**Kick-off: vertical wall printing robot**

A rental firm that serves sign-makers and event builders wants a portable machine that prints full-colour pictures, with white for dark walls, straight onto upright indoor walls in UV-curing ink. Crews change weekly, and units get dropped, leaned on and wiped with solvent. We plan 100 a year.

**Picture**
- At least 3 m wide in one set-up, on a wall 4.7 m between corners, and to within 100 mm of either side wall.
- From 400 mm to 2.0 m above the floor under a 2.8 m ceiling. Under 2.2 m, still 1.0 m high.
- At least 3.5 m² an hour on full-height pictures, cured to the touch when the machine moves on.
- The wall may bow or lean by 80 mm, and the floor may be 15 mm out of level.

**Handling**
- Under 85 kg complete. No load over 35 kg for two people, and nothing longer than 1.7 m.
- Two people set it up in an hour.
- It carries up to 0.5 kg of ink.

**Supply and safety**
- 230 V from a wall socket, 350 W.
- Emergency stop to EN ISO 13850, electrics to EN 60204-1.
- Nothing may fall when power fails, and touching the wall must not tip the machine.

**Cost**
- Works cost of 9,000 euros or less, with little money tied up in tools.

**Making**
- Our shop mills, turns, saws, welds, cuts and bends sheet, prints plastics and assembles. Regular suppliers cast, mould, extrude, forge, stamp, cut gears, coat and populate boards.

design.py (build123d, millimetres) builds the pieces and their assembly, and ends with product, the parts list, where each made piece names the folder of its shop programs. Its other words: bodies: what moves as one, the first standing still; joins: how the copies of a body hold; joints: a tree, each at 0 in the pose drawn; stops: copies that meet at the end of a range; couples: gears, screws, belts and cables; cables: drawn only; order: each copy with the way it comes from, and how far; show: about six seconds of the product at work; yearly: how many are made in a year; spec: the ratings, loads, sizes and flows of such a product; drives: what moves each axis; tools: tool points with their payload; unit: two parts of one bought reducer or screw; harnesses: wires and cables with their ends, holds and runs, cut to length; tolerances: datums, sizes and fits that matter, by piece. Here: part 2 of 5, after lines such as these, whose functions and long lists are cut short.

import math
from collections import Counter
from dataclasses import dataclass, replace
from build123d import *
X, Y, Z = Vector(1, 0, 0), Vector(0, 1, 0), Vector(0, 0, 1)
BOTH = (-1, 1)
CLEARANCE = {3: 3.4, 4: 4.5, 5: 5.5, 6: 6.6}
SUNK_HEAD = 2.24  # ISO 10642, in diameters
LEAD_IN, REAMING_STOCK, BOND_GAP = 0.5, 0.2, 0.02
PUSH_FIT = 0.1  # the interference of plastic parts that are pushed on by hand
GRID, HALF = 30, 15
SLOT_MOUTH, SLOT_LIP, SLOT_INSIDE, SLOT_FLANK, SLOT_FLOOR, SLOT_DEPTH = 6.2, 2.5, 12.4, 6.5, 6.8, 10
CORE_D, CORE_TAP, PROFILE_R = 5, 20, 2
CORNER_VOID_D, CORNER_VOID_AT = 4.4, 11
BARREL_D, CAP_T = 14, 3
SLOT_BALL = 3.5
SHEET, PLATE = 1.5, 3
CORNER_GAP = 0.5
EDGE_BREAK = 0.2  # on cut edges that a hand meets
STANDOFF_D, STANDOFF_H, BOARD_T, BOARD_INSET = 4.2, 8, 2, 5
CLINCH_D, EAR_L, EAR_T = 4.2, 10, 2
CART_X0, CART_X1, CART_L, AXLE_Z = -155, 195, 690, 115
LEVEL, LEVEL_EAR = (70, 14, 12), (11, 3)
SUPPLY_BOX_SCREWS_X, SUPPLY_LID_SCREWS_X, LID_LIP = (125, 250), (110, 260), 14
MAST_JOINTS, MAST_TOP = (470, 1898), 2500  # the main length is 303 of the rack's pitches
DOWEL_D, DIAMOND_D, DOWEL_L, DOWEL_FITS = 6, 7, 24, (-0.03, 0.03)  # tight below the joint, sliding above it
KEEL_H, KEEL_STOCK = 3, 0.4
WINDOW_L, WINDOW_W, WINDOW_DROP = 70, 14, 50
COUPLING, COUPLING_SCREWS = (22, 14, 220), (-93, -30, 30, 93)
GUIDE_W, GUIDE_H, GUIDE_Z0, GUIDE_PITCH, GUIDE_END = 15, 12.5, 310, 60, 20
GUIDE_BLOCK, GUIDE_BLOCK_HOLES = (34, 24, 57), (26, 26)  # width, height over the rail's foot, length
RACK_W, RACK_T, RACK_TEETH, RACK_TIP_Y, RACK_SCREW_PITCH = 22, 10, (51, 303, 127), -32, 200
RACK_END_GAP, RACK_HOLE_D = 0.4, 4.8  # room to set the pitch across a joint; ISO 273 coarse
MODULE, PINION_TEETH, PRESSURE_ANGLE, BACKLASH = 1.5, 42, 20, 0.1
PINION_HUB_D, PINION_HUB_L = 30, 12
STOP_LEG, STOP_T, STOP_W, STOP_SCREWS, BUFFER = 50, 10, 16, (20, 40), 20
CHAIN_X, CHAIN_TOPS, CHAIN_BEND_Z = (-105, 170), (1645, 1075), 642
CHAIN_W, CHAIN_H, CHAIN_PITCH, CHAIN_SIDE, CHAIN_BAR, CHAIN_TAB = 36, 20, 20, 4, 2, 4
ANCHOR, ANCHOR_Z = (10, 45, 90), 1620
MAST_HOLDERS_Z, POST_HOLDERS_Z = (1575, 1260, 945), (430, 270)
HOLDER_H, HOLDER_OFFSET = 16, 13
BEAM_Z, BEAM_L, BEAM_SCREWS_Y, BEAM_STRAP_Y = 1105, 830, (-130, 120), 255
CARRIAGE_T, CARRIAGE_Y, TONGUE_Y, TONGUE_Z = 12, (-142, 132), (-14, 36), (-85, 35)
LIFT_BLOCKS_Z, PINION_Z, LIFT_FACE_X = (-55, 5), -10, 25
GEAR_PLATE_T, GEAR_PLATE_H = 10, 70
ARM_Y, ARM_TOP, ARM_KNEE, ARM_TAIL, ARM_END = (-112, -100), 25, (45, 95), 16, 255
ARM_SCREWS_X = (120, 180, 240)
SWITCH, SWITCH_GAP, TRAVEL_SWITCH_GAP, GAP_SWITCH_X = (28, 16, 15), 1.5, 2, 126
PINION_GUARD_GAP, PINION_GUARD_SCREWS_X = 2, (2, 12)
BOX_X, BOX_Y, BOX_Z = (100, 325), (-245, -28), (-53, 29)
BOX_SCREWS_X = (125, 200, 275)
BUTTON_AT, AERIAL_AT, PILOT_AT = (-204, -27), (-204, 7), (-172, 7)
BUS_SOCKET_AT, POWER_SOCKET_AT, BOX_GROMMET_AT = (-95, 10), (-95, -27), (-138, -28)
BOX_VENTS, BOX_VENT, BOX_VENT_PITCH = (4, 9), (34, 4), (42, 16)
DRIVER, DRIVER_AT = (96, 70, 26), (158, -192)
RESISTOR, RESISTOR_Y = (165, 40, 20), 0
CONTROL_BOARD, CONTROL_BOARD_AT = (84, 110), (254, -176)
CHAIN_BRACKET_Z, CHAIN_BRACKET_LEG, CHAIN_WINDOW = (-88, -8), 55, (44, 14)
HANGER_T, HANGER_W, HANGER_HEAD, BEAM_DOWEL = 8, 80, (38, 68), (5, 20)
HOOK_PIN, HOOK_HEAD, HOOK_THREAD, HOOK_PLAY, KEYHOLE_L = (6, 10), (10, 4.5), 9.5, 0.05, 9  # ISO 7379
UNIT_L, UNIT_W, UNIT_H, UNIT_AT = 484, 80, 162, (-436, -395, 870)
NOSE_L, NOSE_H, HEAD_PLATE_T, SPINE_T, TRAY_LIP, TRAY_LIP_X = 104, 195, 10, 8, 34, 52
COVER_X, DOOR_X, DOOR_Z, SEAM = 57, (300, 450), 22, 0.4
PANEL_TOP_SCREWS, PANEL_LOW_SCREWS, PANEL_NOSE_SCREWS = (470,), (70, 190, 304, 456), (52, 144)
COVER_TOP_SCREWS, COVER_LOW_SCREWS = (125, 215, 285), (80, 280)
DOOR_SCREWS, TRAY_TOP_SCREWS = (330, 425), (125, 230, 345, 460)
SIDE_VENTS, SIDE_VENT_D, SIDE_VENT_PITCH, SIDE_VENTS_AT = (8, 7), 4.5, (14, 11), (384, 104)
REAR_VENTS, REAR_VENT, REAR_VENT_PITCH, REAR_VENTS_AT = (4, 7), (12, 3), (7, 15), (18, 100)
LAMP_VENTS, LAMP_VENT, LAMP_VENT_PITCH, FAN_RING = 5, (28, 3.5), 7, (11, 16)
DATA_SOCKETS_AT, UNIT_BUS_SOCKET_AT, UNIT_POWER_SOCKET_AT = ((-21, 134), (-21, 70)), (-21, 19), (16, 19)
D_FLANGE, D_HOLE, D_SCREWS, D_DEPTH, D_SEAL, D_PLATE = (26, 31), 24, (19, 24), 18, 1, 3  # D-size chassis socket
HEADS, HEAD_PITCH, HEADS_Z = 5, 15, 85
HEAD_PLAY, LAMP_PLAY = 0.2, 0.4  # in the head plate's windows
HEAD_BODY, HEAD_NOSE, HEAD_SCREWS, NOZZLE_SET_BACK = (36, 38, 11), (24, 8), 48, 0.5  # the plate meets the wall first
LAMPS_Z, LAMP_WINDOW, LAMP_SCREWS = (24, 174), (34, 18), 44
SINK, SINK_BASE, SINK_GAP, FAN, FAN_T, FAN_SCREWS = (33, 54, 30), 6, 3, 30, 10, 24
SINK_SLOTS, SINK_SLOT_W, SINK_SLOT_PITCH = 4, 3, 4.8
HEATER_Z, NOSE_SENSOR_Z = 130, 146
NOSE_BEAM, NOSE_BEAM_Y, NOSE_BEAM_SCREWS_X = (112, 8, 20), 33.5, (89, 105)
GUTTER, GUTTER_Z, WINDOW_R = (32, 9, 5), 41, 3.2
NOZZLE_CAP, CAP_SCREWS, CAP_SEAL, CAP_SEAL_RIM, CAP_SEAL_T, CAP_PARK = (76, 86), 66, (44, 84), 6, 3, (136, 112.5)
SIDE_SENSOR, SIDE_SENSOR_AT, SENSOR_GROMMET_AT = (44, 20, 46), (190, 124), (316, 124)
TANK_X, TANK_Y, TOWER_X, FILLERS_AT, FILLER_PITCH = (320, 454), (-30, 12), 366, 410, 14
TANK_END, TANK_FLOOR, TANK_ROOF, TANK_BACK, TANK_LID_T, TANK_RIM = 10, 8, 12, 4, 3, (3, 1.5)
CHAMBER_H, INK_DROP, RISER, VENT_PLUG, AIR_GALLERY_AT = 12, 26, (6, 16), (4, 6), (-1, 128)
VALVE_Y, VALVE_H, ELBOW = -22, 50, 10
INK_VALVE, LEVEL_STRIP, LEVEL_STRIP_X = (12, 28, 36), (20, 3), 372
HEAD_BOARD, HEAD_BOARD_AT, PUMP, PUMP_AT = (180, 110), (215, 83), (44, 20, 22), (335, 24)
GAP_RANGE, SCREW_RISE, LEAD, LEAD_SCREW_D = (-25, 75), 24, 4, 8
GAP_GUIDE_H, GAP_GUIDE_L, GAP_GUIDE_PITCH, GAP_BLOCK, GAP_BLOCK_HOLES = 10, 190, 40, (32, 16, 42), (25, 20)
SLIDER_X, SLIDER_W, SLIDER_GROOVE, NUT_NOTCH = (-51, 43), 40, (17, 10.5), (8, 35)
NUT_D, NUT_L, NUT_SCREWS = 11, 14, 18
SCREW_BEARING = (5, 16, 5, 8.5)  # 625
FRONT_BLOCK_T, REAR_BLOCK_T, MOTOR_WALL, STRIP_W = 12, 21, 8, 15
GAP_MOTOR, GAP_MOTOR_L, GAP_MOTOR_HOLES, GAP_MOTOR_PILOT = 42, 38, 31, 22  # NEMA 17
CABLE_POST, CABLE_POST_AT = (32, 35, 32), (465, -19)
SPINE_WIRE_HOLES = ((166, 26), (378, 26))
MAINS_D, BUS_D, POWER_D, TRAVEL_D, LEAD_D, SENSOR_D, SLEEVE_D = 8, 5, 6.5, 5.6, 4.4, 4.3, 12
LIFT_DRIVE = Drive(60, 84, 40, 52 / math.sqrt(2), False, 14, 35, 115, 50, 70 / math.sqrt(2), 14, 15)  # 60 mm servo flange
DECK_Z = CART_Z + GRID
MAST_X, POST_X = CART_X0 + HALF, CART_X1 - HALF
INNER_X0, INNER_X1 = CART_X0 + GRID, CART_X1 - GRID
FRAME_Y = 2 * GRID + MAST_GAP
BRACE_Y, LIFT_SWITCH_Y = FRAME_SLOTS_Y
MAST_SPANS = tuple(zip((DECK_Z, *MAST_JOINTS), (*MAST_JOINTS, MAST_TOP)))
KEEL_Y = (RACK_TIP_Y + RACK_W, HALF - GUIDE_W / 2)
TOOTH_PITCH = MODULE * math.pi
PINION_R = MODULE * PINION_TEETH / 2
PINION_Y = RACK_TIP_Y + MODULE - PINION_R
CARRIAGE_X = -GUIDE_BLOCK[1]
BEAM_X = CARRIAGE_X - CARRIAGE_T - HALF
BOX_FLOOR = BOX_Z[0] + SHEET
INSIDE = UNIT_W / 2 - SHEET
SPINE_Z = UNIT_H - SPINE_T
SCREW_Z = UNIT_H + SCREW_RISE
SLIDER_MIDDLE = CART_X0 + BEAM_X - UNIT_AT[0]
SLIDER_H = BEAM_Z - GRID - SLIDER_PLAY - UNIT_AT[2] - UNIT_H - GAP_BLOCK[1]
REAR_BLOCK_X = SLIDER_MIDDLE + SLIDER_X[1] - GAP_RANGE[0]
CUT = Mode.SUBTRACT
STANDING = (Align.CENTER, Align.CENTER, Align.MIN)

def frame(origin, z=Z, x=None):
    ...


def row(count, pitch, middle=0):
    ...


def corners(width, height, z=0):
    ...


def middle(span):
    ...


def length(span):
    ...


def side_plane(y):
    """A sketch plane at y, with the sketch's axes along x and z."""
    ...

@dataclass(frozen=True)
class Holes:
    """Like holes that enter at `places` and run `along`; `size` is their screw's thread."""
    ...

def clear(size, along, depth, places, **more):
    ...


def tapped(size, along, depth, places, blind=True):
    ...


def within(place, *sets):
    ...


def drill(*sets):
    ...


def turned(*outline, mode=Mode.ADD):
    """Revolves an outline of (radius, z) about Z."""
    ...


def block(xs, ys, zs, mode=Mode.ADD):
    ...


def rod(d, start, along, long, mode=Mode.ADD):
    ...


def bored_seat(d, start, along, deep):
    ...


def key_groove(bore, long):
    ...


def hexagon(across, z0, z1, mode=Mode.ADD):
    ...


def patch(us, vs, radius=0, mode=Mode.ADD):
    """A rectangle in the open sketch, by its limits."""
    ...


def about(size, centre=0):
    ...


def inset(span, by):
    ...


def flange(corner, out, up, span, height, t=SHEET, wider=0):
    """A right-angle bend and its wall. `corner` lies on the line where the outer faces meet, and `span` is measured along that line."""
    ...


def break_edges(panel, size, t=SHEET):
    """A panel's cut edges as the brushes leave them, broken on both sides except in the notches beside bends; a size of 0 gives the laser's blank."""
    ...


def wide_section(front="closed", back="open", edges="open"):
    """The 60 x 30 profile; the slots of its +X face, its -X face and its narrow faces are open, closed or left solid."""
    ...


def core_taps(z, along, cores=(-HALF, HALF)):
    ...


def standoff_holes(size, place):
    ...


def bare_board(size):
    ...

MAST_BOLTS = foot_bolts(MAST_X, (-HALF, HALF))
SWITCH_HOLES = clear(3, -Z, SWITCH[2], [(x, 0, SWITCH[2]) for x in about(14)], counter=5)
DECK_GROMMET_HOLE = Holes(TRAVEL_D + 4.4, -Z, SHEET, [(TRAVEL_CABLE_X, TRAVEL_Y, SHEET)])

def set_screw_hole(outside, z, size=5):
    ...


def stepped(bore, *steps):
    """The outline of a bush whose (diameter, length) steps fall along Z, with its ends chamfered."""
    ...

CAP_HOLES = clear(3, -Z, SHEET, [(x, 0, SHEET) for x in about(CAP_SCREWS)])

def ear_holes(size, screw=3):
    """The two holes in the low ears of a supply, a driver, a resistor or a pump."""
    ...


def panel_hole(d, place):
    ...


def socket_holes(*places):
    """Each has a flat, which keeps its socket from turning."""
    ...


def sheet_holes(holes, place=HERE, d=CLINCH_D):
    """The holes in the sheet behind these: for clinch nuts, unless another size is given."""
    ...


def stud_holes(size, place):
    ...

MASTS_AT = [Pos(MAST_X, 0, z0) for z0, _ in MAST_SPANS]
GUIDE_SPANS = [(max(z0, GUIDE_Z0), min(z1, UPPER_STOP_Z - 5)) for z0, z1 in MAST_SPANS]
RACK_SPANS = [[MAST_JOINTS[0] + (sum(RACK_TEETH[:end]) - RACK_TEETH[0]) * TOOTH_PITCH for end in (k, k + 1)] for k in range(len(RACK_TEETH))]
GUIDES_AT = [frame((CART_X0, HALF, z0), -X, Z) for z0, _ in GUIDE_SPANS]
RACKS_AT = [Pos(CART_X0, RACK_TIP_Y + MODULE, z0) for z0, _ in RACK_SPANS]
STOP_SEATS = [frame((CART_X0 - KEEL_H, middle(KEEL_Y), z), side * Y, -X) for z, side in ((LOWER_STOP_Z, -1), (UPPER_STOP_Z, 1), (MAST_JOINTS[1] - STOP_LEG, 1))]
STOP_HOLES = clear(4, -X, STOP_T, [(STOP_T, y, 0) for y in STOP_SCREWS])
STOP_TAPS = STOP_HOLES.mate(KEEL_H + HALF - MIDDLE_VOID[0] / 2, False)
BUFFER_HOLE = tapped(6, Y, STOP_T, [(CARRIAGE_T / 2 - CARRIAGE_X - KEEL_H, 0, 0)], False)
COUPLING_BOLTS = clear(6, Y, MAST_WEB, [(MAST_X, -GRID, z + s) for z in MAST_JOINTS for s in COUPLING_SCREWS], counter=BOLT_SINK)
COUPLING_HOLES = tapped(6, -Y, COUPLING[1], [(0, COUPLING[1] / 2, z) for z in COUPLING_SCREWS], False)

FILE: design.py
def guide_holes(k):
    long = length(GUIDE_SPANS[k])
    return clear(4, -Z, GUIDE_H, [(x, 0, GUIDE_H) for x in row(round((long - 2 * GUIDE_END) / GUIDE_PITCH) + 1, GUIDE_PITCH, long / 2)], counter=5.3)


def rack_holes(k):
    long = length(RACK_SPANS[k])
    return Holes(RACK_HOLE_D, X, RACK_T, [(-RACK_T, -HALF - RACK_TIP_Y - MODULE, z) for z in row(math.ceil(long / RACK_SCREW_PITCH), RACK_SCREW_PITCH, long / 2)], 4)


def mast_section(stock=0):
    """The wall face is solid, and has a keel whose milled flanks are the datum of the rack on one side and of the guide rail on the other."""
    profile = wide_section("open", "solid")
    with BuildSketch() as section:
        add(profile)
        patch((-HALF - KEEL_H, -HALF), inset(KEEL_Y, -stock))
        if stock:
            patch((-HALF - stock, -HALF), about(2 * (GRID - PROFILE_R)))
    return section.sketch


def mast_holes(k):
    z0, z1 = MAST_SPANS[k]
    sets = [guide_holes(k).mate(8).moved(GUIDES_AT[k]), rack_holes(k).mate(8).moved(RACKS_AT[k]), *map(STOP_TAPS.moved, STOP_SEATS),
            COUPLING_BOLTS, MAST_BOLTS.mate(CORE_TAP)]
    own = [replace(holes, places=[p for p in holes.places if z0 - 1 < Vector(p).Z < z1 - 1]) for holes in sets]
    # A round dowel behind the guide rail locates the next length; a larger diamond pin clocks it, and lets it on one way round only.
    dowels = [Holes(round(d + play, 2), along, DOWEL_L / 2 + 1, [(MAST_X, y, z)], blind=True, reamed=True)
              for sizes, play, z, along in zip(((DOWEL_D, DOWEL_D), (DIAMOND_D, DOWEL_D)), DOWEL_FITS, (z1, z0), (-Z, Z)) if z in MAST_JOINTS for d, y in zip(sizes, about(GRID))]
    return within(MASTS_AT[k], *(holes for holes in own if holes.places), *dowels)


def make_mast(k):
    long = length(MAST_SPANS[k])
    with BuildPart() as mast:
        extrude(mast_section(), long)
        with BuildSketch(Plane((HALF, 0, long - WINDOW_DROP), x_dir=Z, z_dir=X)):
            SlotOverall(WINDOW_L, WINDOW_W)
        extrude(amount=-HALF, mode=CUT)
        drill(*mast_holes(k))
    return mast.part


def make_mast_coupling():
    with BuildPart() as bar:
        Box(*COUPLING)
        drill(COUPLING_HOLES)
    return bar.part


def make_rack(k):
    """Its pitch line is the Z axis, and it ends just short of the middle of a gap, so that its sawn end never meets the next length."""
    long, slope = length(RACK_SPANS[k]), math.tan(math.radians(PRESSURE_ANGLE))
    tip, root = TOOTH_PITCH / 4 - MODULE * slope, TOOTH_PITCH / 4 + 1.25 * MODULE * slope
    tooth = [(1.25 * MODULE, -root), (-MODULE, -tip), (-MODULE, tip), (1.25 * MODULE, root)]
    teeth = [(y, z + dz) for z in row(RACK_TEETH[k], TOOTH_PITCH, long / 2) for y, dz in tooth]
    start, end = inset((0, long), RACK_END_GAP)
    with BuildPart() as rack:
        with BuildSketch(Plane.YZ):
            Polygon((RACK_W - MODULE, start), (1.25 * MODULE, start), *teeth, (1.25 * MODULE, end), (RACK_W - MODULE, end), align=None)
        extrude(amount=RACK_T, dir=-X)
        drill(rack_holes(k))
    return rack.part


def make_lift_stop():
    with BuildPart() as angle:
        with BuildSketch():
            patch((0, STOP_LEG), (0, STOP_T))
            patch((0, STOP_T), (0, STOP_LEG))
        extrude(amount=STOP_W / 2, both=True)
        drill(STOP_HOLES, BUFFER_HOLE)
    return angle.part


ANCHOR_AT = Pos(INNER_X0, 0, ANCHOR_Z)
CHAIN_AT = Pos(middle(CHAIN_X), 0, CHAIN_BEND_Z)
CHAIN_R = length(CHAIN_X) / 2
ANCHOR_HOLES = clear(5, -X, ANCHOR[0], [(ANCHOR[0], HALF, ANCHOR[2] - 10), (ANCHOR[0], -HALF, 10)], counter=6)
CHAIN_HOLES = clear(4, -X, CHAIN_TAB, [(CHAIN_TAB - CHAIN_R - CHAIN_H / 2, y, CHAIN_TOPS[0] - CHAIN_BEND_Z + 28) for y in about(24)])
ANCHOR_TAPS = CHAIN_HOLES.mate(ANCHOR[0], False).moved(CHAIN_AT).within(ANCHOR_AT)


def make_chain_anchor():
    with BuildPart() as anchor:
        block((0, ANCHOR[0]), about(ANCHOR[1]), (0, ANCHOR[2]))
        drill(ANCHOR_HOLES, ANCHOR_TAPS)
    return anchor.part


HOLDERS_AT = [frame((MAST_X, GRID, z), Y, X) for z in MAST_HOLDERS_Z] + [frame((MAST_X, FRAME_Y + GRID, z), Y, X) for z in POST_HOLDERS_Z]
HOLDER_HOLE = clear(5, -Z, 4, [(0, 0, 4)])


def make_cable_holder():
    """A saddle with a tunnel for a cable tie."""
    with BuildPart() as holder:
        with BuildSketch():
            patch((-8, HOLDER_OFFSET + 5), about(14), 2)
        extrude(amount=HOLDER_HOLE.depth)
        with BuildSketch():
            patch(about(10, HOLDER_OFFSET), about(14), 2)
        extrude(amount=HOLDER_H)
        block(about(10, HOLDER_OFFSET), about(6), (HOLDER_H - 6, HOLDER_H - 3), CUT)
        drill(HOLDER_HOLE)
    return holder.part


# ---------------------------------------------------------------- Carriage

CARRIAGE = Pos(CART_X0, 0, BEAM_Z)
PLATE_BACK = CARRIAGE_X - CARRIAGE_T
LIFT_IN = frame((LIFT_FACE_X, PINION_Y, PINION_Z), -X, Y)
PINION_TURN = math.degrees(math.remainder(MAST_JOINTS[0] - BEAM_Z - PINION_Z, TOOTH_PITCH) / PINION_R)
PINION_IN = frame((-RACK_T, PINION_Y, PINION_Z), X, Y) * Rot(0, 0, PINION_TURN)
LIFT_BLOCKS_IN = [frame((0, HALF, z), -X, Z) for z in LIFT_BLOCKS_Z]
LIFT_SWITCH_IN = frame((CARRIAGE_X, LIFT_SWITCH_Y, 0), X, -Z)
LIFT_BLOCK_BOLTS = clear(4, X, CARRIAGE_T, [(PLATE_BACK, HALF + y, z + dz) for z in LIFT_BLOCKS_Z for y, dz, _ in corners(*GUIDE_BLOCK_HOLES)], counter=4.5)
ARM_BOLTS = clear(6, X, CARRIAGE_T, [(PLATE_BACK, middle(ARM_Y), z) for z in row(3, 26, middle((BOX_FLOOR, ARM_TOP)))], counter=6.5)
BEAM_BOLTS = clear(6, -X, CARRIAGE_T, [(CARRIAGE_X, y, z) for y in BEAM_SCREWS_Y for z in (-HALF, HALF)])
CARRIAGE_PLATE_HOLES = [LIFT_BLOCK_BOLTS, ARM_BOLTS, BEAM_BOLTS, SWITCH_HOLES.mate(7).moved(LIFT_SWITCH_IN)]


def make_carriage_plate():
    with BuildPart() as plate:
        with BuildSketch(Plane.YZ.offset(PLATE_BACK)) as outline:
            patch(CARRIAGE_Y, (-GRID, TONGUE_Z[1]))
            patch((CARRIAGE_Y[0], TONGUE_Y[1]), (BOX_FLOOR, 0))
            patch(TONGUE_Y, TONGUE_Z)
            fillet(outline.vertices(), 7)
        extrude(amount=CARRIAGE_T)
        drill(*CARRIAGE_PLATE_HOLES)
    return plate.part


GEAR_PLATE_BOLTS = clear(5, Y, length(ARM_Y), [(LIFT_FACE_X - GEAR_PLATE_T / 2, ARM_Y[0], z) for z in row(3, 27, PINION_Z)])
BOX_FLOOR_HOLES = clear(4, Z, SHEET, [(x, middle(ARM_Y), BOX_Z[0]) for x in ARM_SCREWS_X])
PINION_GUARD_HOLES = [clear(3, along, PLATE, [(x, middle(ARM_Y), z) for x in PINION_GUARD_SCREWS_X]) for z, along in ((ARM_TOP + PLATE, -Z), (BOX_FLOOR - PLATE, Z))]
ARM_HOLES = [GEAR_PLATE_BOLTS, ARM_BOLTS.mate(16), BOX_FLOOR_HOLES.mate(10), *(holes.mate(6) for holes in PINION_GUARD_HOLES)]


def make_carriage_arm():
    """Carries the gearbox beside the mast, and runs on inside the box."""
    tail = BOX_FLOOR + ARM_TAIL
    with BuildPart() as arm:
        with BuildSketch(side_plane(ARM_Y[1])) as outline:
            Polygon((CARRIAGE_X, BOX_FLOOR), (ARM_END, BOX_FLOOR), (ARM_END, tail), (ARM_KNEE[1], tail), (ARM_KNEE[0], ARM_TOP), (CARRIAGE_X, ARM_TOP), align=None)
            fillet([v for v in outline.vertices() if v.X > 0 and v.Y > tail - 1], 8)
        extrude(amount=length(ARM_Y))
        drill(*ARM_HOLES)
    return arm.part


def make_pinion_guard():
    """One above and one below the pinion; the tongue closes the gap beside the rack's screws."""
    with BuildPart() as guard:
        with BuildSketch() as outline:
            patch((CARRIAGE_X + CORNER_GAP, LIFT_FACE_X), (ARM_Y[0], RACK_TIP_Y - PINION_GUARD_GAP))
            patch((CARRIAGE_X + CORNER_GAP, -RACK_T - 4 - PINION_GUARD_GAP), (ARM_Y[0], HALF - GUIDE_BLOCK[0] / 2 - 2 * PINION_GUARD_GAP))
            fillet(outline.vertices(), 2)
        extrude(amount=PLATE)
        drill(PINION_GUARD_HOLES[0].within(Pos(0, 0, ARM_TOP)))
    return guard.part


GEAR_FACE_HOLES = clear(5, -Z, GEAR_PLATE_T, corners(LIFT_DRIVE.face_holes, LIFT_DRIVE.face_holes, GEAR_PLATE_T))
GEAR_PLATE_HOLES = [GEAR_FACE_HOLES, GEAR_PLATE_BOLTS.mate(10).within(LIFT_IN)]


def make_gearbox_plate():
    with BuildPart() as plate:
        with BuildSketch() as outline:
            patch((ARM_Y[1] - PINION_Y, LIFT_DRIVE.side / 2 - 1), about(GEAR_PLATE_H))
            fillet(outline.vertices().group_by(Axis.X)[-1], 12)
        extrude(amount=GEAR_PLATE_T)
        bored_seat(LIFT_DRIVE.pilot, (0, 0, 0), Z, GEAR_PLATE_T)
        drill(*GEAR_PLATE_HOLES)
    return plate.part


PINION_STEPS = ((2 * (PINION_R + MODULE), RACK_T), (PINION_HUB_D, PINION_HUB_L))
PINION_HOLE = set_screw_hole(PINION_HUB_D, RACK_T + PINION_HUB_L / 2)


def tooth_gap():
    """One involute gap of the pinion, about the X axis."""
    base = PINION_R * math.cos(math.radians(PRESSURE_ANGLE))

    def involute(r):
        angle = math.acos(min(base / r, 1))
        return math.tan(angle) - angle

    radii = [PINION_R + MODULE * k for k in (-1.25, -0.8, -0.4, 0, 0.55, 1.1)]
    angles = [(TOOTH_PITCH / 2 + BACKLASH) / (2 * PINION_R) + involute(r) - involute(PINION_R) for r in radii]
    upper, lower = ([(r * math.cos(a), side * r * math.sin(a)) for r, a in zip(radii, angles)] for side in (1, -1))
    with BuildSketch() as gap:
        with BuildLine():
            Spline(*lower)
            Line(lower[-1], upper[-1])
            Spline(*reversed(upper))
            Line(upper[0], lower[0])
        make_face()
    return gap.sketch


def make_pinion():
    gap = tooth_gap()
    with BuildPart() as pinion:
        turned(*stepped(LIFT_DRIVE.shaft_d, *PINION_STEPS))
        with BuildSketch():
            with PolarLocations(0, PINION_TEETH, 180 / PINION_TEETH):
                add(gap)
        extrude(amount=RACK_T, mode=CUT)
        key_groove(LIFT_DRIVE.shaft_d, RACK_T + PINION_HUB_L)
        drill(PINION_HOLE)
    return pinion.part


BEAM_IN = frame((BEAM_X, -BEAM_L / 2, 0), Y, X)
BEAM_DOWEL_SEATS = [Holes(BEAM_DOWEL[0] + DOWEL_FITS[0], along, BEAM_DOWEL[1] / 2 + 1, [(side * CORNER_VOID_AT, side * (HALF + CORNER_VOID_AT), z) for side in BOTH], blind=True, reamed=True)
                    for z, along in ((0, Z), (BEAM_L, -Z))]
BEAM_HOLES = [core_taps(0, Z), core_taps(BEAM_L, -Z), *BEAM_DOWEL_SEATS]  # the unit hangs at either end
RESISTOR_IN = frame((BEAM_X - HALF, RESISTOR_Y, 0), -X, Y)  # flat on the beam's wall side, which is its heat sink
RESISTOR_HOLES = ear_holes(RESISTOR, 4)


def beam_section():
    return wide_section("open")


def make_cross_beam():
    with BuildPart() as beam:
        extrude(beam_section(), BEAM_L)
        drill(*BEAM_HOLES)
    return beam.part


HANGER_IN = frame((BEAM_X, -BEAM_L / 2, 0), -Y, X)
GAP_BLOCKS_X = about(GAP_BLOCK[2] + 1)
HANGER_DROP = BEAM_Z - UNIT_AT[2] - SCREW_Z
HANGER_FOOT = (GAP_BLOCK[1] - SCREW_RISE - HANGER_DROP, -GRID + 8)  # it ends with the slider, and so passes over the gap switch at the beam's far end
HANGER_BOLTS = clear(6, -Z, HANGER_T, [(0, y, HANGER_T) for y in (-HALF, HALF)])
HANGER_DOWELS = replace(BEAM_DOWEL_SEATS[0], d=BEAM_DOWEL[0] + 0.1, along=-Z, depth=HANGER_T, blind=False, reamed=False).moved(BEAM_IN).within(HANGER_IN)
HANGER_CLAMP = clear(6, -Z, HANGER_T, [(0, -GRID - 8, HANGER_T)])
HANGER_HOLES = [HANGER_BOLTS, HANGER_DOWELS, HANGER_CLAMP]
HOOK_TAPS = tapped(5, -Z, HOOK_THREAD + 1.5, [(x, -HANGER_DROP, 0) for x in GAP_BLOCKS_X])


def make_hanger():
    """The slider's two headed pins rest in its keyholes, which carry and level the unit before the one clamp screw goes in."""
    with BuildPart() as hanger:
        with BuildSketch() as outline:
            Rectangle(*HANGER_HEAD)
            patch(about(HANGER_W), HANGER_FOOT)
            fillet(outline.vertices(), 3.5)
            with Locations(*HOOK_TAPS.places):
                with Locations((KEYHOLE_L / 2, 0)):
                    SlotCenterToCenter(KEYHOLE_L, HOOK_PIN[0] + HOOK_PLAY, mode=CUT)
                with Locations((KEYHOLE_L, 0)):
                    Circle(HOOK_HEAD[0] / 2 + LEAD_IN, mode=CUT)
        extrude(amount=HANGER_T)
        drill(*HANGER_HOLES)
    return hanger.part


BUTTON_IN, AERIAL_IN, PILOT_IN, BUS_SOCKET_IN, POWER_SOCKET_IN = (frame((BOX_X[1], y, z), X, Y) for y, z in (BUTTON_AT, AERIAL_AT, PILOT_AT, BUS_SOCKET_AT, POWER_SOCKET_AT))
BOX_GROMMET_IN = frame((BOX_X[0], *BOX_GROMMET_AT), -X)
DRIVER_IN = Pos(*DRIVER_AT, BOX_FLOOR)
CONTROL_BOARD_IN = Pos(*CONTROL_BOARD_AT, BOX_Z[0] + STANDOFF_H)
BOX_COVER_HOLES = [clear(3, Y, SHEET, [(x, BOX_Y[0], BOX_Z[0] + 9) for x in BOX_SCREWS_X]),
                   clear(3, -Y, SHEET, [(x, BOX_Y[1] + SHEET, BOX_Z[1] - 9) for x in (BOX_X[1] - 95, BOX_X[1] - 25)])]
CHAIN_END_IN = Pos(CHAIN_X[1] + CHAIN_H / 2 + 0.5 + CHAIN_TAB - CART_X0, 0, 0)  # on the back of the chain's moving end
CHAIN_BRACKET_HOLES = clear(3, -Y, SHEET, [(x, BOX_Y[1] + SHEET, z) for x, z in ((-46, -42), (-46, -16), (-26, -29))])
CHAIN_END_HOLES = clear(3, X, CHAIN_TAB, [(-CHAIN_TAB, y, CHAIN_BRACKET_Z[1] - 7) for y in about(24)], sunk=True)  # flush, under the cables
BOX_CLINCHES = [*map(sheet_holes, BOX_COVER_HOLES), sheet_holes(CHAIN_BRACKET_HOLES, CHAIN_END_IN)]
BOX_STUDS = [stud_holes(DRIVER, DRIVER_IN)]


def make_box_base(edge=EDGE_BREAK):
    xs, ys = inset(BOX_X, 2 * SHEET), inset((BOX_Y[0] + SHEET, BOX_Y[1]), 2 * SHEET)
    high = length(BOX_Z) - SHEET
    with BuildPart() as base:
        block(xs, ys, (BOX_Z[0], BOX_FLOOR))
        flange((0, BOX_Y[0] + SHEET, BOX_Z[0]), -Y, Z, xs, LID_LIP)
        flange((0, BOX_Y[1], BOX_Z[0]), Y, Z, xs, high - SHEET, wider=2 * SHEET)
        flange((BOX_X[0], 0, BOX_Z[0]), -X, Z, (ys[0], ARM_Y[0] - 2), high)
        flange((BOX_X[1], 0, BOX_Z[0]), X, Z, ys, high)
        break_edges(base, edge)
        drill(BOX_FLOOR_HOLES, *BOX_CLINCHES, *BOX_STUDS, standoff_holes(CONTROL_BOARD, CONTROL_BOARD_IN),
              panel_hole(22.4, BUTTON_IN), panel_hole(6.2, AERIAL_IN), panel_hole(6.2, PILOT_IN), panel_hole(SLEEVE_D + 4.4, BOX_GROMMET_IN))
        socket_holes(BUS_SOCKET_IN, POWER_SOCKET_IN)
    return base.part


def make_box_cover(edge=EDGE_BREAK):
    ys = (BOX_Y[0], BOX_Y[1] + SHEET)
    with BuildPart() as cover:
        with BuildSketch(Plane.XY.offset(BOX_Z[1])):
            patch(BOX_X, inset(ys, 2 * SHEET))
            with Locations((middle(BOX_X), middle(ys))):
                with GridLocations(*BOX_VENT_PITCH, *BOX_VENTS):
                    SlotOverall(*BOX_VENT, mode=CUT)
        extrude(amount=-SHEET)
        flange((0, ys[0], BOX_Z[1]), -Y, -Z, BOX_X, length(BOX_Z))
        flange((0, ys[1], BOX_Z[1]), Y, -Z, BOX_X, LID_LIP)
        break_edges(cover, edge)
        drill(*BOX_COVER_HOLES)
    return cover.part


def make_chain_bracket():
    with BuildPart() as bracket:
        with BuildSketch(Plane.YZ) as face:
            patch((BOX_Y[1] + 2 * SHEET, CHAIN_W / 2 + 2), CHAIN_BRACKET_Z)
            fillet(face.vertices().group_by(Axis.Y)[0], 8)
            with Locations((0, middle(CHAIN_BRACKET_Z) - 4)):
                SlotOverall(*CHAIN_WINDOW, rotation=90, mode=CUT)
        extrude(amount=SHEET)
        flange((SHEET, BOX_Y[1], 0), -Y, -X, (BOX_Z[0] + 2 * SHEET, CHAIN_BRACKET_Z[1]), CHAIN_BRACKET_LEG)
        drill(CHAIN_BRACKET_HOLES, sheet_holes(CHAIN_END_HOLES, d=CHAIN_END_HOLES.d))
    return bracket.part


def make_control_board():
    return bare_board(CONTROL_BOARD)


# ---------------------------------------------------------------- Print unit

UNIT = Pos(*UNIT_AT)
SLIDER_IN = Pos(SLIDER_MIDDLE, 0, UNIT_H + GAP_BLOCK[1])
GAP_GUIDE_IN = Pos(middle((NOSE_L, REAR_BLOCK_X)) - GAP_GUIDE_L / 2, 0, UNIT_H)
GAP_MOTOR_IN = frame((REAR_BLOCK_X + REAR_BLOCK_T, 0, SCREW_Z), -X, Y)
NUT_IN = frame((SLIDER_MIDDLE + SLIDER_X[0] + NUT_NOTCH[0], 0, SCREW_Z), -X, Y)
FRONT_BLOCK_IN, REAR_BLOCK_IN = Pos(NOSE_L, 0, UNIT_H), Pos(REAR_BLOCK_X, 0, UNIT_H)
GAP_SWITCH_IN = Pos(GAP_SWITCH_X, GAP_BLOCK[0] / 2 + SWITCH_GAP + SWITCH[1] / 2, UNIT_H)  # sees the steel flank of the first guide block, 7 before the stop
CABLE_POST_IN = Pos(*CABLE_POST_AT, UNIT_H)
NOSE_BEAMS_IN = [Pos(HEAD_PLATE_T, side * NOSE_BEAM_Y, SPINE_Z) for side in BOTH]
HEADS_IN = [Pos(HEAD_PLATE_T, 0, z) for z in row(HEADS, HEAD_PITCH, HEADS_Z)]
LAMPS_IN = [Pos(HEAD_PLATE_T + SINK_GAP, 0, z) * Rot(turn, 0, 0) for z, turn in zip(LAMPS_Z, (0, 180))]  # plastic spacers part the cooled sinks from the heated plate
FAN_ON_SINK = frame((SINK[0] - FAN / 2, SINK[1] / 2, 0), Y, X)
FAN_X = HEAD_PLATE_T + SINK_GAP + SINK[0] - FAN / 2
HEATER_IN, NOSE_SENSOR_IN = Pos(HEAD_PLATE_T, 0, HEATER_Z), Pos(HEAD_PLATE_T, 0, NOSE_SENSOR_Z)
SIDE_SENSOR_IN = Pos(SIDE_SENSOR_AT[0], UNIT_W / 2, SIDE_SENSOR_AT[1])
SENSOR_GROMMET_IN = frame((SENSOR_GROMMET_AT[0], UNIT_W / 2, SENSOR_GROMMET_AT[1]), Y)
PUMP_IN = Pos(*PUMP_AT, SHEET)
HEAD_BOARD_IN = frame((HEAD_BOARD_AT[0], UNIT_W / 2 - STANDOFF_H, HEAD_BOARD_AT[1]), -Y, X)
*DATA_SOCKETS_IN, UNIT_BUS_SOCKET_IN, UNIT_POWER_SOCKET_IN = (frame((UNIT_L, y, z), X, Y) for y, z in (*DATA_SOCKETS_AT, UNIT_BUS_SOCKET_AT, UNIT_POWER_SOCKET_AT))

SLIDER_BOLTS = clear(3, -Z, SLIDER_H, [(x + dx, y, SLIDER_H) for x in GAP_BLOCKS_X for y, dx, _ in corners(*GAP_BLOCK_HOLES)], counter=SLIDER_H - 16.5)
NUT_HOLES = clear(3, -Z, 4, [(x, 0, 4) for x in about(NUT_SCREWS)])
SLIDER_TAPS = [holes.moved(CARRIAGE * HANGER_IN).within(UNIT * SLIDER_IN) for holes in (HOOK_TAPS, HANGER_CLAMP.mate((SLIDER_W - SLIDER_GROOVE[0]) / 2, False))]
SLIDER_HOLES = [SLIDER_BOLTS, *SLIDER_TAPS, *(holes.moved(Rot(0, 0, 180)) for holes in SLIDER_TAPS),  # the hanger goes on either side
                *(holes.moved(NUT_IN).within(SLIDER_IN) for holes in (Holes(NUT_D + 0.2, -Z, NUT_L + 1, [(0, 0, 0)], blind=True),
                                                                      Holes(LEAD_SCREW_D + 1.5, -Z, length(SLIDER_X) - NUT_NOTCH[0], [(0, 0, 0)]), NUT_HOLES.mate(7)))]


def make_slider():
    """Fixed under the beam; the unit's rail runs through its two blocks, and the roof strip through its groove."""
    with BuildPart() as slider:
        with BuildSketch():
            patch(SLIDER_X, about(SLIDER_W))
            patch(about(2 * NUT_NOTCH[0], SLIDER_X[0]), about(NUT_NOTCH[1]), 5.5, CUT)
        extrude(amount=SLIDER_H)
        block(SLIDER_X, about(SLIDER_GROOVE[0]), (SLIDER_H - SLIDER_GROOVE[1], SLIDER_H), CUT)
        drill(*SLIDER_HOLES)
    return slider.part


BLOCK_H = NOSE_H - UNIT_H
MOTOR_RECESS = (GAP_MOTOR_PILOT + 0.1, 2.5)
STRIP_NOSE_HOLES, STRIP_BLOCK_HOLES = (clear(3, -Z, PLATE, [(x, y, NOSE_H + PLATE) for y in about(60)]) for x in (HEAD_PLATE_T / 2, NOSE_L - FRONT_BLOCK_T / 2))
STRIP_TAIL_HOLE = clear(3, -Z, PLATE, [(REAR_BLOCK_X + 6, y, NOSE_H + PLATE) for y in about(18)])
FRONT_BLOCK_BOLTS = clear(4, Z, SPINE_T, [(NOSE_L - FRONT_BLOCK_T / 2, y, SPINE_Z) for y in about(44)])
REAR_BLOCK_BOLTS = clear(4, Z, SPINE_T, [(REAR_BLOCK_X + 9, y, SPINE_Z) for y in about(14)])
FRONT_BLOCK_HOLES = [Holes(SCREW_BEARING[1] - 4, -X, FRONT_BLOCK_T, [(0, 0, SCREW_RISE)]), *within(FRONT_BLOCK_IN, FRONT_BLOCK_BOLTS.mate(9), STRIP_BLOCK_HOLES.mate(7.5))]
GAP_MOTOR_BOLTS = [clear(3, X, MOTOR_WALL + counter, [(REAR_BLOCK_T - MOTOR_WALL - counter, y, z) for y in about(GAP_MOTOR_HOLES)], counter=counter)
                   for z, counter in zip(about(GAP_MOTOR_HOLES, SCREW_RISE), (REAR_BLOCK_T - MOTOR_WALL, 0))]
REAR_BLOCK_HOLES = [*GAP_MOTOR_BOLTS, Holes(LEAD_SCREW_D + 2, X, REAR_BLOCK_T, [(0, 0, SCREW_RISE)]), *within(REAR_BLOCK_IN, REAR_BLOCK_BOLTS.mate(9), STRIP_TAIL_HOLE.mate(7.5))]

def make_front_block():
    with BuildPart() as front:
        block((-FRONT_BLOCK_T, 0), about(2 * INSIDE), (0, BLOCK_H))
        bored_seat(SCREW_BEARING[1] + BOND_GAP, (0, 0, SCREW_RISE), -X, SCREW_BEARING[2])
        drill(*FRONT_BLOCK_HOLES)
    return front.part


def make_rear_block():
    with BuildPart() as rear:
        with BuildSketch(Plane.XZ):
            patch((0, REAR_BLOCK_T), (0, BLOCK_H))
            patch((REAR_BLOCK_T - MOTOR_WALL, REAR_BLOCK_T), (0, SCREW_RISE + GAP_MOTOR / 2))
        extrude(amount=GAP_MOTOR / 2, both=True)
        bored_seat(MOTOR_RECESS[0], (REAR_BLOCK_T, 0, SCREW_RISE), -X, MOTOR_RECESS[1])
        drill(*REAR_BLOCK_HOLES)
    return rear.part


def make_roof_strip(edge=EDGE_BREAK):
    """Covers the upper lamp, and runs on over the lead screw."""
    with BuildPart() as strip:
        with BuildSketch(Plane.XY.offset(NOSE_H)) as outline:
            patch((0, NOSE_L), about(2 * INSIDE - SEAM))
            patch((NOSE_L, REAR_BLOCK_X + 1), about(STRIP_W))
            patch((REAR_BLOCK_X + 1, REAR_BLOCK_X + 11), about(28))
            fillet(outline.vertices(), 0.8)
        extrude(amount=PLATE)
        break_edges(strip, edge, PLATE)
        drill(STRIP_NOSE_HOLES, STRIP_BLOCK_HOLES, STRIP_TAIL_HOLE)
    return strip.part


def side_screws(side, places):
    return clear(3, -side * Y, SHEET, [(x, side * UNIT_W / 2, z) for x, z in places])


SPINE_MIDDLE = SPINE_Z + SPINE_T / 2
PANEL_TOP_HOLES, COVER_TOP_HOLES, DOOR_TOP_HOLES = (side_screws(-1, [(x, SPINE_MIDDLE) for x in xs]) for xs in (PANEL_TOP_SCREWS, COVER_TOP_SCREWS, DOOR_SCREWS))
PANEL_LOW_HOLES = side_screws(-1, [(x, DOOR_Z / 2) for x in PANEL_LOW_SCREWS])
COVER_LOW_HOLES, DOOR_LOW_HOLES = (side_screws(-1, [(x, middle((DOOR_Z, TRAY_LIP))) for x in xs]) for xs in (COVER_LOW_SCREWS, DOOR_SCREWS))
PANEL_NOSE_HOLES, TRAY_NOSE_HOLES = (side_screws(side, [(HEAD_PLATE_T / 2, z) for z in PANEL_NOSE_SCREWS]) for side in BOTH)
TRAY_TOP_HOLES = side_screws(1, [(x, SPINE_MIDDLE) for x in TRAY_TOP_SCREWS])
GAP_GUIDE_HOLES = clear(3, -Z, GAP_GUIDE_H, [(x, 0, GAP_GUIDE_H) for x in row(5, GAP_GUIDE_PITCH, GAP_GUIDE_L / 2)], counter=4.5)
FILLERS_X = row(HEADS, -FILLER_PITCH, FILLERS_AT)
TANK_BOLTS = clear(4, -Z, SPINE_T, [(x, y, UNIT_H) for x in inset((TOWER_X, TANK_X[1]), TANK_END / 2) for y in (-12, 6)], sunk=True)
NOSE_BEAM_TOP_BOLTS = clear(3, -Z, SPINE_T, [(x, 0, SPINE_T) for x in NOSE_BEAM_SCREWS_X], sunk=True)
NOSE_BEAM_END_BOLTS = clear(3, X, HEAD_PLATE_T, [(-HEAD_PLATE_T, 0, z) for z in inset((-NOSE_BEAM[2], 0), 4)], sunk=True)
NOSE_BEAM_HOLES = [NOSE_BEAM_TOP_BOLTS.mate(9), NOSE_BEAM_END_BOLTS.mate(7)]
CABLE_POST_HOLE = clear(5, -Z, CABLE_POST[2], [(0, 0, CABLE_POST[2])])
SPINE_HOLES = [FRONT_BLOCK_BOLTS, REAR_BLOCK_BOLTS, TANK_BOLTS, Holes(9, -Z, SPINE_T, [(x, VALVE_Y, UNIT_H) for x in FILLERS_X] + [(x, y, UNIT_H) for x, y in SPINE_WIRE_HOLES]),
               *(holes.mate(SPINE_T, False).moved(place) for holes, place in ((GAP_GUIDE_HOLES, GAP_GUIDE_IN), (SWITCH_HOLES, GAP_SWITCH_IN), (CABLE_POST_HOLE, CABLE_POST_IN))),
               *(holes.mate(7.5) for holes in (PANEL_TOP_HOLES, COVER_TOP_HOLES, DOOR_TOP_HOLES, TRAY_TOP_HOLES)), *map(NOSE_BEAM_TOP_BOLTS.moved, NOSE_BEAMS_IN)]


def make_spine():
    """The unit's roof: everything in the unit hangs from it."""
    with BuildPart() as spine:
        with BuildSketch(Plane.XY.offset(SPINE_Z)):
            patch((NOSE_L - FRONT_BLOCK_T, UNIT_L - SHEET - CORNER_GAP), about(2 * INSIDE))
        extrude(amount=SPINE_T)
        drill(*SPINE_HOLES)
    return spine.part


def make_nose_beam():
    """Two of these hold the head plate square to the spine, with or without the covers; stainless, to keep its heat in."""
    with BuildPart() as beam:
        Box(*NOSE_BEAM, align=(Align.MIN, Align.CENTER, Align.MAX))
        drill(*NOSE_BEAM_HOLES)
    return beam.part


def make_cable_post():
    with BuildPart() as post:
        Box(*CABLE_POST, align=STANDING)
        drill(CABLE_POST_HOLE)
    return post.part


def lamp_vents(fan_z, outlet_z):
    """In the open sketch of a side wall: a ring that feeds one lamp's fan, and slots that let the other lamp's air out."""
    with BuildSketch() as ring:
        Circle(FAN_RING[1])
        Circle(FAN_RING[0], mode=CUT)
        with PolarLocations(middle(FAN_RING), 3, 90):
            Rectangle(8, 2, mode=CUT)
    with Locations((FAN_X, fan_z)):
        add(ring.sketch, mode=CUT)
    with Locations(*[(FAN_X, z) for z in row(LAMP_VENTS, LAMP_VENT_PITCH, outlet_z)]):
        SlotOverall(*LAMP_VENT, mode=CUT)


D_SOCKET_HOLES = clear(3, -Z, 2 + D_SEAL, [(end * D_SCREWS[0] / 2, -end * D_SCREWS[1] / 2, 2 + D_SEAL) for end in BOTH])
SIDE_SENSOR_HOLES = clear(3, -Y, SIDE_SENSOR[1], [(end * 16, SIDE_SENSOR[1], end * 17) for end in BOTH], counter=3)
D_SOCKET_WALL_HOLES = [sheet_holes(D_SOCKET_HOLES, place, CLEARANCE[3]) for place in DATA_SOCKETS_IN]
TRAY_CLINCHES = [sheet_holes(SIDE_SENSOR_HOLES, SIDE_SENSOR_IN), *map(sheet_holes, (PANEL_LOW_HOLES, COVER_LOW_HOLES, DOOR_LOW_HOLES))]
TRAY_STUDS = [stud_holes(PUMP, PUMP_IN)]


def make_unit_tray(edge=EDGE_BREAK):
    """Floor, far wall and rear wall of the unit, with a low lip for the near panel."""
    xs, ys = (0, UNIT_L - 2 * SHEET), inset((-INSIDE, UNIT_W / 2), 2 * SHEET)
    with BuildPart() as tray:
        block(xs, ys, (0, SHEET))
        flange((0, -INSIDE, 0), -Y, Z, (TRAY_LIP_X, xs[1]), TRAY_LIP)
        flange((UNIT_L, 0, 0), X, Z, ys, UNIT_H, wider=SHEET - CORNER_GAP)
        flange((0, UNIT_W / 2, 0), Y, Z, xs, 3 * SHEET)
        with BuildSketch(side_plane(UNIT_W / 2)):
            patch((0, UNIT_L), (2 * SHEET, UNIT_H))
            patch((0, NOSE_L), (UNIT_H, NOSE_H + PLATE))
            lamp_vents(*LAMPS_Z)
            with Locations(SIDE_VENTS_AT):
                with GridLocations(*SIDE_VENT_PITCH, *SIDE_VENTS):
                    Circle(SIDE_VENT_D / 2, mode=CUT)
        extrude(amount=SHEET)
        with BuildSketch(Plane.YZ.offset(UNIT_L)):
            with Locations(REAR_VENTS_AT):
                with GridLocations(*REAR_VENT_PITCH, *REAR_VENTS):
                    SlotOverall(*REAR_VENT, rotation=90)
        extrude(amount=-SHEET, mode=CUT)
        break_edges(tray, edge)
        drill(TRAY_TOP_HOLES, TRAY_NOSE_HOLES, *TRAY_CLINCHES, *TRAY_STUDS, standoff_holes(HEAD_BOARD, HEAD_BOARD_IN),
              *D_SOCKET_WALL_HOLES, *(panel_hole(D_HOLE, place) for place in DATA_SOCKETS_IN),
              panel_hole(DECK_GROMMET_HOLE.d, SENSOR_GROMMET_IN))
        socket_holes(UNIT_BUS_SOCKET_IN, UNIT_POWER_SOCKET_IN)
    return tray.part


def make_near_panel(edge=EDGE_BREAK):
    with BuildPart() as panel:
        with BuildSketch(side_plane(-INSIDE)) as outline:
            patch((0, UNIT_L), (0, UNIT_H))
            patch((0, COVER_X), (UNIT_H, NOSE_H + PLATE))
            patch((COVER_X, DOOR_X[1]), (DOOR_Z, UNIT_H), mode=CUT)
            fillet(outline.vertices(), 1)
            lamp_vents(*reversed(LAMPS_Z))
        extrude(amount=SHEET)
        break_edges(panel, edge)
        drill(PANEL_TOP_HOLES, PANEL_LOW_HOLES, PANEL_NOSE_HOLES)
    return panel.part


def make_side_cover(edge=EDGE_BREAK):
    with BuildPart() as cover:
        with BuildSketch(side_plane(-INSIDE)) as outline:
            patch((COVER_X + SEAM, DOOR_X[0]), (DOOR_Z + SEAM, UNIT_H))
            patch((COVER_X + SEAM, NOSE_L), (UNIT_H, NOSE_H - SEAM))
            fillet(outline.vertices(), 1)
        extrude(amount=SHEET)
        break_edges(cover, edge)
        drill(COVER_TOP_HOLES, COVER_LOW_HOLES)
    return cover.part


def make_tank_door(edge=EDGE_BREAK):
    with BuildPart() as door:
        with BuildSketch(side_plane(-INSIDE)):
            patch(inset(DOOR_X, SEAM), (DOOR_Z + SEAM, UNIT_H), 1)
        extrude(amount=SHEET)
        break_edges(door, edge)
        drill(DOOR_TOP_HOLES, DOOR_LOW_HOLES)
    return door.part


HEAD_HOLES = clear(3, -X, 3, [(3, y, 0) for y in about(HEAD_SCREWS)])
HEATER_HOLES = clear(3, -X, 3, [(3, y, 0) for y in about(36)])
SINK_BOLTS = clear(3, X, HEAD_PLATE_T, [(-HEAD_PLATE_T - SINK_GAP, y, y * FAN_SCREWS / LAMP_SCREWS) for y in about(LAMP_SCREWS)], sunk=True)
FAN_HOLES = clear(3, -Z, FAN_T, [(FAN_SCREWS / 2, y, FAN_T) for y in about(FAN_SCREWS)], counter=3)
SINK_HOLES = [SINK_BOLTS.mate(8).moved(Pos(SINK_GAP, 0, 0)), FAN_HOLES.mate(6).moved(FAN_ON_SINK)]
HEAD_PLATE_HOLES = [*(HEAD_HOLES.mate(6).moved(place) for place in HEADS_IN), *(HEATER_HOLES.mate(6).moved(place) for place in (HEATER_IN, NOSE_SENSOR_IN)),
                    *(SINK_BOLTS.moved(place) for place in LAMPS_IN), *(holes.mate(7.5) for holes in (PANEL_NOSE_HOLES, TRAY_NOSE_HOLES, STRIP_NOSE_HOLES)),
                    *map(NOSE_BEAM_END_BOLTS.moved, NOSE_BEAMS_IN), tapped(3, X, HEAD_PLATE_T, [(0, y, HEADS_Z) for y in about(CAP_SCREWS)], False)]


def make_head_plate():
    """Its windows locate the heads' noses within 0.1, and a test print trims the rest; the lamps and the nose sensor look through it; a gutter lies between the heads and the lower lamp."""
    with BuildPart() as plate:
        with BuildSketch(Plane.YZ):
            patch(about(2 * INSIDE), (SHEET, NOSE_H), 2)
            with Locations(*[(0, z) for z in row(HEADS, HEAD_PITCH, HEADS_Z)], (0, NOSE_SENSOR_Z)):
                RectangleRounded(HEAD_NOSE[0] + HEAD_PLAY, HEAD_NOSE[1] + HEAD_PLAY, WINDOW_R, mode=CUT)
            with Locations(*[(0, z) for z in LAMPS_Z]):
                RectangleRounded(LAMP_WINDOW[0] + LAMP_PLAY, LAMP_WINDOW[1] + LAMP_PLAY, WINDOW_R, mode=CUT)
        extrude(amount=HEAD_PLATE_T)
        with BuildSketch(Plane.YZ):
            patch(about(GUTTER[0]), about(GUTTER[1], GUTTER_Z), WINDOW_R)
        extrude(amount=GUTTER[2], mode=CUT)
        drill(*HEAD_PLATE_HOLES)
    return plate.part


def make_drip_pad():
    """Soaks up what runs down from the nozzles, and is pulled out to be renewed."""
    with BuildPart() as pad:
        with BuildSketch():
            RectangleRounded(GUTTER[0] + SEAM, GUTTER[1] + SEAM, WINDOW_R)
        extrude(amount=GUTTER[2])
    return pad.part


def make_nozzle_cap():
    """Screwed over the nozzles between jobs, against light and dust; it is parked on the supply box's lid meanwhile."""
    with BuildPart() as cap:
        with BuildSketch():
            RectangleRounded(*NOZZLE_CAP, 5)
        extrude(amount=SHEET)
        drill(CAP_HOLES)
    return cap.part


def make_cap_seal():
    with BuildPart() as seal:
        with BuildSketch():
            RectangleRounded(*CAP_SEAL, CAP_SEAL_RIM + 2)
            RectangleRounded(*(side - 2 * CAP_SEAL_RIM for side in CAP_SEAL), 2, mode=CUT)
        extrude(amount=CAP_SEAL_T)
    return seal.part


LAMP_WIRE_HOLE = Holes(4, X, SINK[0], [(0, 0, 0)])


def make_lamp_sink():
    """A comb whose two thick outer fins take the screws."""
    with BuildPart() as sink:
        block((0, SINK[0]), about(SINK[1]), about(SINK[2]))
        for z in row(SINK_SLOTS, SINK_SLOT_PITCH):
            block((SINK_BASE, SINK[0]), about(SINK[1]), about(SINK_SLOT_W, z), CUT)
        drill(*SINK_HOLES, LAMP_WIRE_HOLE)
    return sink.part


CHAMBER_FLOORS = row(HEADS, HEAD_PITCH, HEADS_Z - INK_DROP)
CHAMBERS = [((TANK_X[0] + TANK_END, x + CHAMBER_H / 2), (z, z + CHAMBER_H)) for x, z in zip(FILLERS_X, CHAMBER_FLOORS)]
RISERS = [(about(RISER[0], x), (z + RISER[0] / 2, SPINE_Z - TANK_ROOF)) for x, z in zip(FILLERS_X, CHAMBER_FLOORS)]
TANK_Z = inset((CHAMBER_FLOORS[0], CHAMBER_FLOORS[-1] + CHAMBER_H), -TANK_FLOOR)
TANK_FILLERS = tapped(6, -Z, TANK_ROOF + 3, [(x, VALVE_Y, SPINE_Z) for x in FILLERS_X], False)
TANK_OUTLETS = tapped(5, X, TANK_END + 4, [(TANK_X[0], VALVE_Y, z + 3) for z in CHAMBER_FLOORS], False)
AIR_PORT = tapped(10, X, 10, [(TOWER_X, *AIR_GALLERY_AT)])
AIR_GALLERY = Holes(AIR_PORT.drill_d, X, FILLERS_X[0] + VENT_PLUG[0] - TOWER_X, AIR_PORT.places, blind=True)
TANK_VENTS = Holes(VENT_PLUG[0] - PUSH_FIT, Y, AIR_GALLERY_AT[0] - TANK_Y[0] - RISER[1], [(x, TANK_Y[0] + RISER[1], AIR_GALLERY_AT[1]) for x in FILLERS_X])
LEVEL_STRIP_IN = Pos(LEVEL_STRIP_X, TANK_Y[1], middle(TANK_Z))
LEVEL_STRIP_HOLES = clear(3, -Y, LEVEL_STRIP[1], [(0, LEVEL_STRIP[1], z) for z in about(length(TANK_Z) - TANK_FLOOR)])
TANK_HOLES = [AIR_GALLERY, AIR_PORT, TANK_VENTS, TANK_FILLERS, TANK_OUTLETS, TANK_BOLTS.mate(13.5), LEVEL_STRIP_HOLES.mate(10).moved(LEVEL_STRIP_IN)]


def tank_outline(xs):
    """The low part that holds the chambers, and the tower that hangs it from the spine."""
    with BuildSketch() as outline:
        patch(xs, TANK_Z)
        patch((TOWER_X, xs[1]), (TANK_Z[1], SPINE_Z))
        fillet(outline.vertices().sort_by_distance((TOWER_X, TANK_Z[1], 0))[0], 8)
    return outline.sketch


def make_ink_tank():
    """Each colour has a flat, closed chamber whose level lies 14 to 26 under its own head, so that gravity holds every meniscus at -1.5 to -2.8 mbar.

    A riser leads up to the fill valve, and breathes through a membrane, which stops ink, into the purge pump's gallery.
    """
    outline = tank_outline(TANK_X)
    with BuildPart() as tank:
        with BuildSketch(side_plane(TANK_Y[1])):
            add(outline)
        extrude(amount=length(TANK_Y) + TANK_RIM[1])
        block(inset(TANK_X, TANK_RIM[0]), (TANK_Y[0] - TANK_RIM[1], TANK_Y[0]), (TANK_Z[0], SPINE_Z), CUT)  # two rims locate the lid
        for rooms, deep, turn in ((CHAMBERS, length(TANK_Y) - TANK_BACK, 0), (RISERS, RISER[1], 90)):
            with BuildSketch(side_plane(TANK_Y[0])):
                for room in rooms:
                    with Locations(tuple(map(middle, room))):
                        SlotOverall(max(map(length, room)), min(map(length, room)), rotation=turn)
            extrude(amount=-deep, mode=CUT)
        drill(*TANK_HOLES)
    return tank.part


def make_tank_lid():
    outline = tank_outline(inset(TANK_X, TANK_RIM[0] + 0.1))
    with BuildPart() as lid:
        with BuildSketch(side_plane(TANK_Y[0])):
            add(outline)
        extrude(amount=TANK_LID_T)
    return lid.part


def make_head_board():
    return bare_board(HEAD_BOARD)


# ---------------------------------------------------------------- Bought parts, to their catalogue sizes

CAP_HEADS = {3: (5.5, 2.5), 4: (7, 3), 5: (8.5, 4), 6: (10, 5)}  # diameter, key
BUTTON_HEADS = {3: (5.7, 2), 4: (7.6, 2.5), 5: (9.5, 3), 6: (10.5, 4)}
LOCK_NUTS = {3: (5.5, 2.4, 4), 6: (10, 5.2, 7)}  # across the flats, their height, the whole height


def make_screw(name):
    standard, size = name.split(" M")
    d, long = map(int, size.split("x"))
    r = d / 2
    shank = [(0, -long), (0.8 * r, -long), (r, 0.2 * r - long)]
    with BuildPart() as screw:
        if standard == "ISO4762":
            head, key = CAP_HEADS[d]
            turned(*shank, (r, 0), (head / 2, 0), (head / 2, 0.9 * d), (0.45 * head, d), (0, d))
            hexagon(key, 0.45 * d, d, CUT)
        elif standard == "ISO7380":
            head, key = BUTTON_HEADS[d]
            turned(*shank, (r, 0), (head / 2, 0), (head / 2, 0.08 * d), (0.45 * head, 0.22 * d), (0.35 * head, 0.41 * d), (0.2 * head, 0.55 * d), (0, 0.55 * d))
            hexagon(key, 0.22 * d, d, CUT)
        elif standard == "ISO10642":
            turned(*shank, (r, r - SUNK_HEAD * r), (SUNK_HEAD * r, 0), (0, 0))
            hexagon(BUTTON_HEADS[d][1], -0.44 * d, 0, CUT)
        else:
            turned(*shank, (r, 0), (0, 0))
            hexagon(r, -0.45 * d, 0, CUT)
    return screw.part


def make_hook_pin():
    (d, long), (head, high) = HOOK_PIN, HOOK_HEAD
    r = HOOK_TAPS.size / 2
    with BuildPart() as pin:
        turned((0, -HOOK_THREAD), (r, -HOOK_THREAD), (r, 0), (d / 2, 0), (d / 2, long), (head / 2, long), (head / 2, long + high - LEAD_IN), (head / 2 - LEAD_IN, long + high), (0, long + high))
        hexagon(3, long + high - 2.5, long + high, CUT)
    return pin.part


def make_nut(d, across, high):
    with BuildPart() as nut:
        hexagon(across, 0, high)
        Hole(d / 2)
    return nut.part


def make_lock_nut(d=3):
    across, flats, high = LOCK_NUTS[d]
    with BuildPart() as nut:
        hexagon(across, 0, flats)
        rod(0.93 * across, (0, 0, 0), Z, high)
        Hole(d / 2)
    return nut.part


def make_clinch_nut():
    with BuildPart() as nut:
        turned((1.5, -0.9), (CLINCH_D / 2, -0.9), (CLINCH_D / 2, 0), (3.15, 0), (3.15, 1.5), (1.5, 1.5))
    return nut.part


def make_stud(d, long):
    return make_round((d, 0), (d, long))


def make_ring(bore, outside, wide):
    with BuildPart() as ring:
        Cylinder(outside / 2, wide, align=STANDING)
        Hole(bore / 2)
    return ring.part


def make_inner_ring(bearing):
    return make_ring(bearing[0], bearing[3], bearing[2])


def make_outer_ring(bearing):
    return make_ring(bearing[3] + 0.6, bearing[1], bearing[2])


def make_round(*outline):
    """A bought part that is round all over: (diameter, z) from one end to the other."""
    with BuildPart() as part:
        turned((0, outline[0][1]), *[(d / 2, z) for d, z in outline], (0, outline[-1][1]))
    return part.part


def slot_nut_hole(size):
    return tapped(size, -Z, 6, [(0, 0, -SLOT_LIP)], False)


def make_slot_nut(size):
    with BuildPart() as nut:
        block(about(14), about(11), (-SLOT_LIP - 6, -SLOT_LIP))
        chamfer(nut.edges().filter_by(Axis.X).group_by(Axis.Z)[0], 1.5)
        with Locations((5, 0, SLOT_BALL / 2 - SLOT_DEPTH)):  # a sprung ball on the slot's floor keeps the nut where it is put
            Sphere(SLOT_BALL / 2)
        drill(slot_nut_hole(size))
    return nut.part


BARREL_HOLE = tapped(6, Z, BARREL_D, [(0, 0, -BARREL_D / 2)], False)


def make_barrel_nut():
    with BuildPart() as nut:
        rod(BARREL_D, (-HALF, 0, 0), X, GRID - 1)
        block((HALF - 3, HALF), about(1.5), about(BARREL_D), CUT)
        drill(BARREL_HOLE)
    return nut.part


def make_end_cap(cores):
    with BuildPart() as cap:
        with BuildSketch():
            RectangleRounded(GRID, cores * GRID, PROFILE_R)
        extrude(amount=CAP_T)
        for y in row(cores, GRID):
            rod(CORE_D + 2 * PUSH_FIT, (0, y, 0), -Z, 8)
    return cap.part


def make_levelling_foot():
    return make_round((36, 0), (36, 6), (16, 13), (8, 13), (8, 42))


LEVEL_AT = Pos(middle((INNER_X0, INNER_X1)), BRACE_Y, DECK_Z + 2 * GRID)
LEVEL_HOLES = clear(4, -Z, LEVEL_EAR[1], [(x, 0, LEVEL_EAR[1]) for x in about(LEVEL[0] - LEVEL_EAR[0])])


def make_spirit_level():
    long, wide, high = LEVEL
    with BuildPart() as level:
        Box(long - 2 * LEVEL_EAR[0], wide, high, align=STANDING)
        fillet(level.edges().filter_by(Axis.X).group_by(Axis.Z)[-1], 6)
        with BuildSketch():
            RectangleRounded(long, wide, 3)
        extrude(amount=LEVEL_EAR[1])
        drill(LEVEL_HOLES)
    return level.part


def make_dowel(d, long):
    return make_round((0.8 * d, 0), (d, 0.1 * d), (d, long - 0.1 * d), (0.8 * d, long))
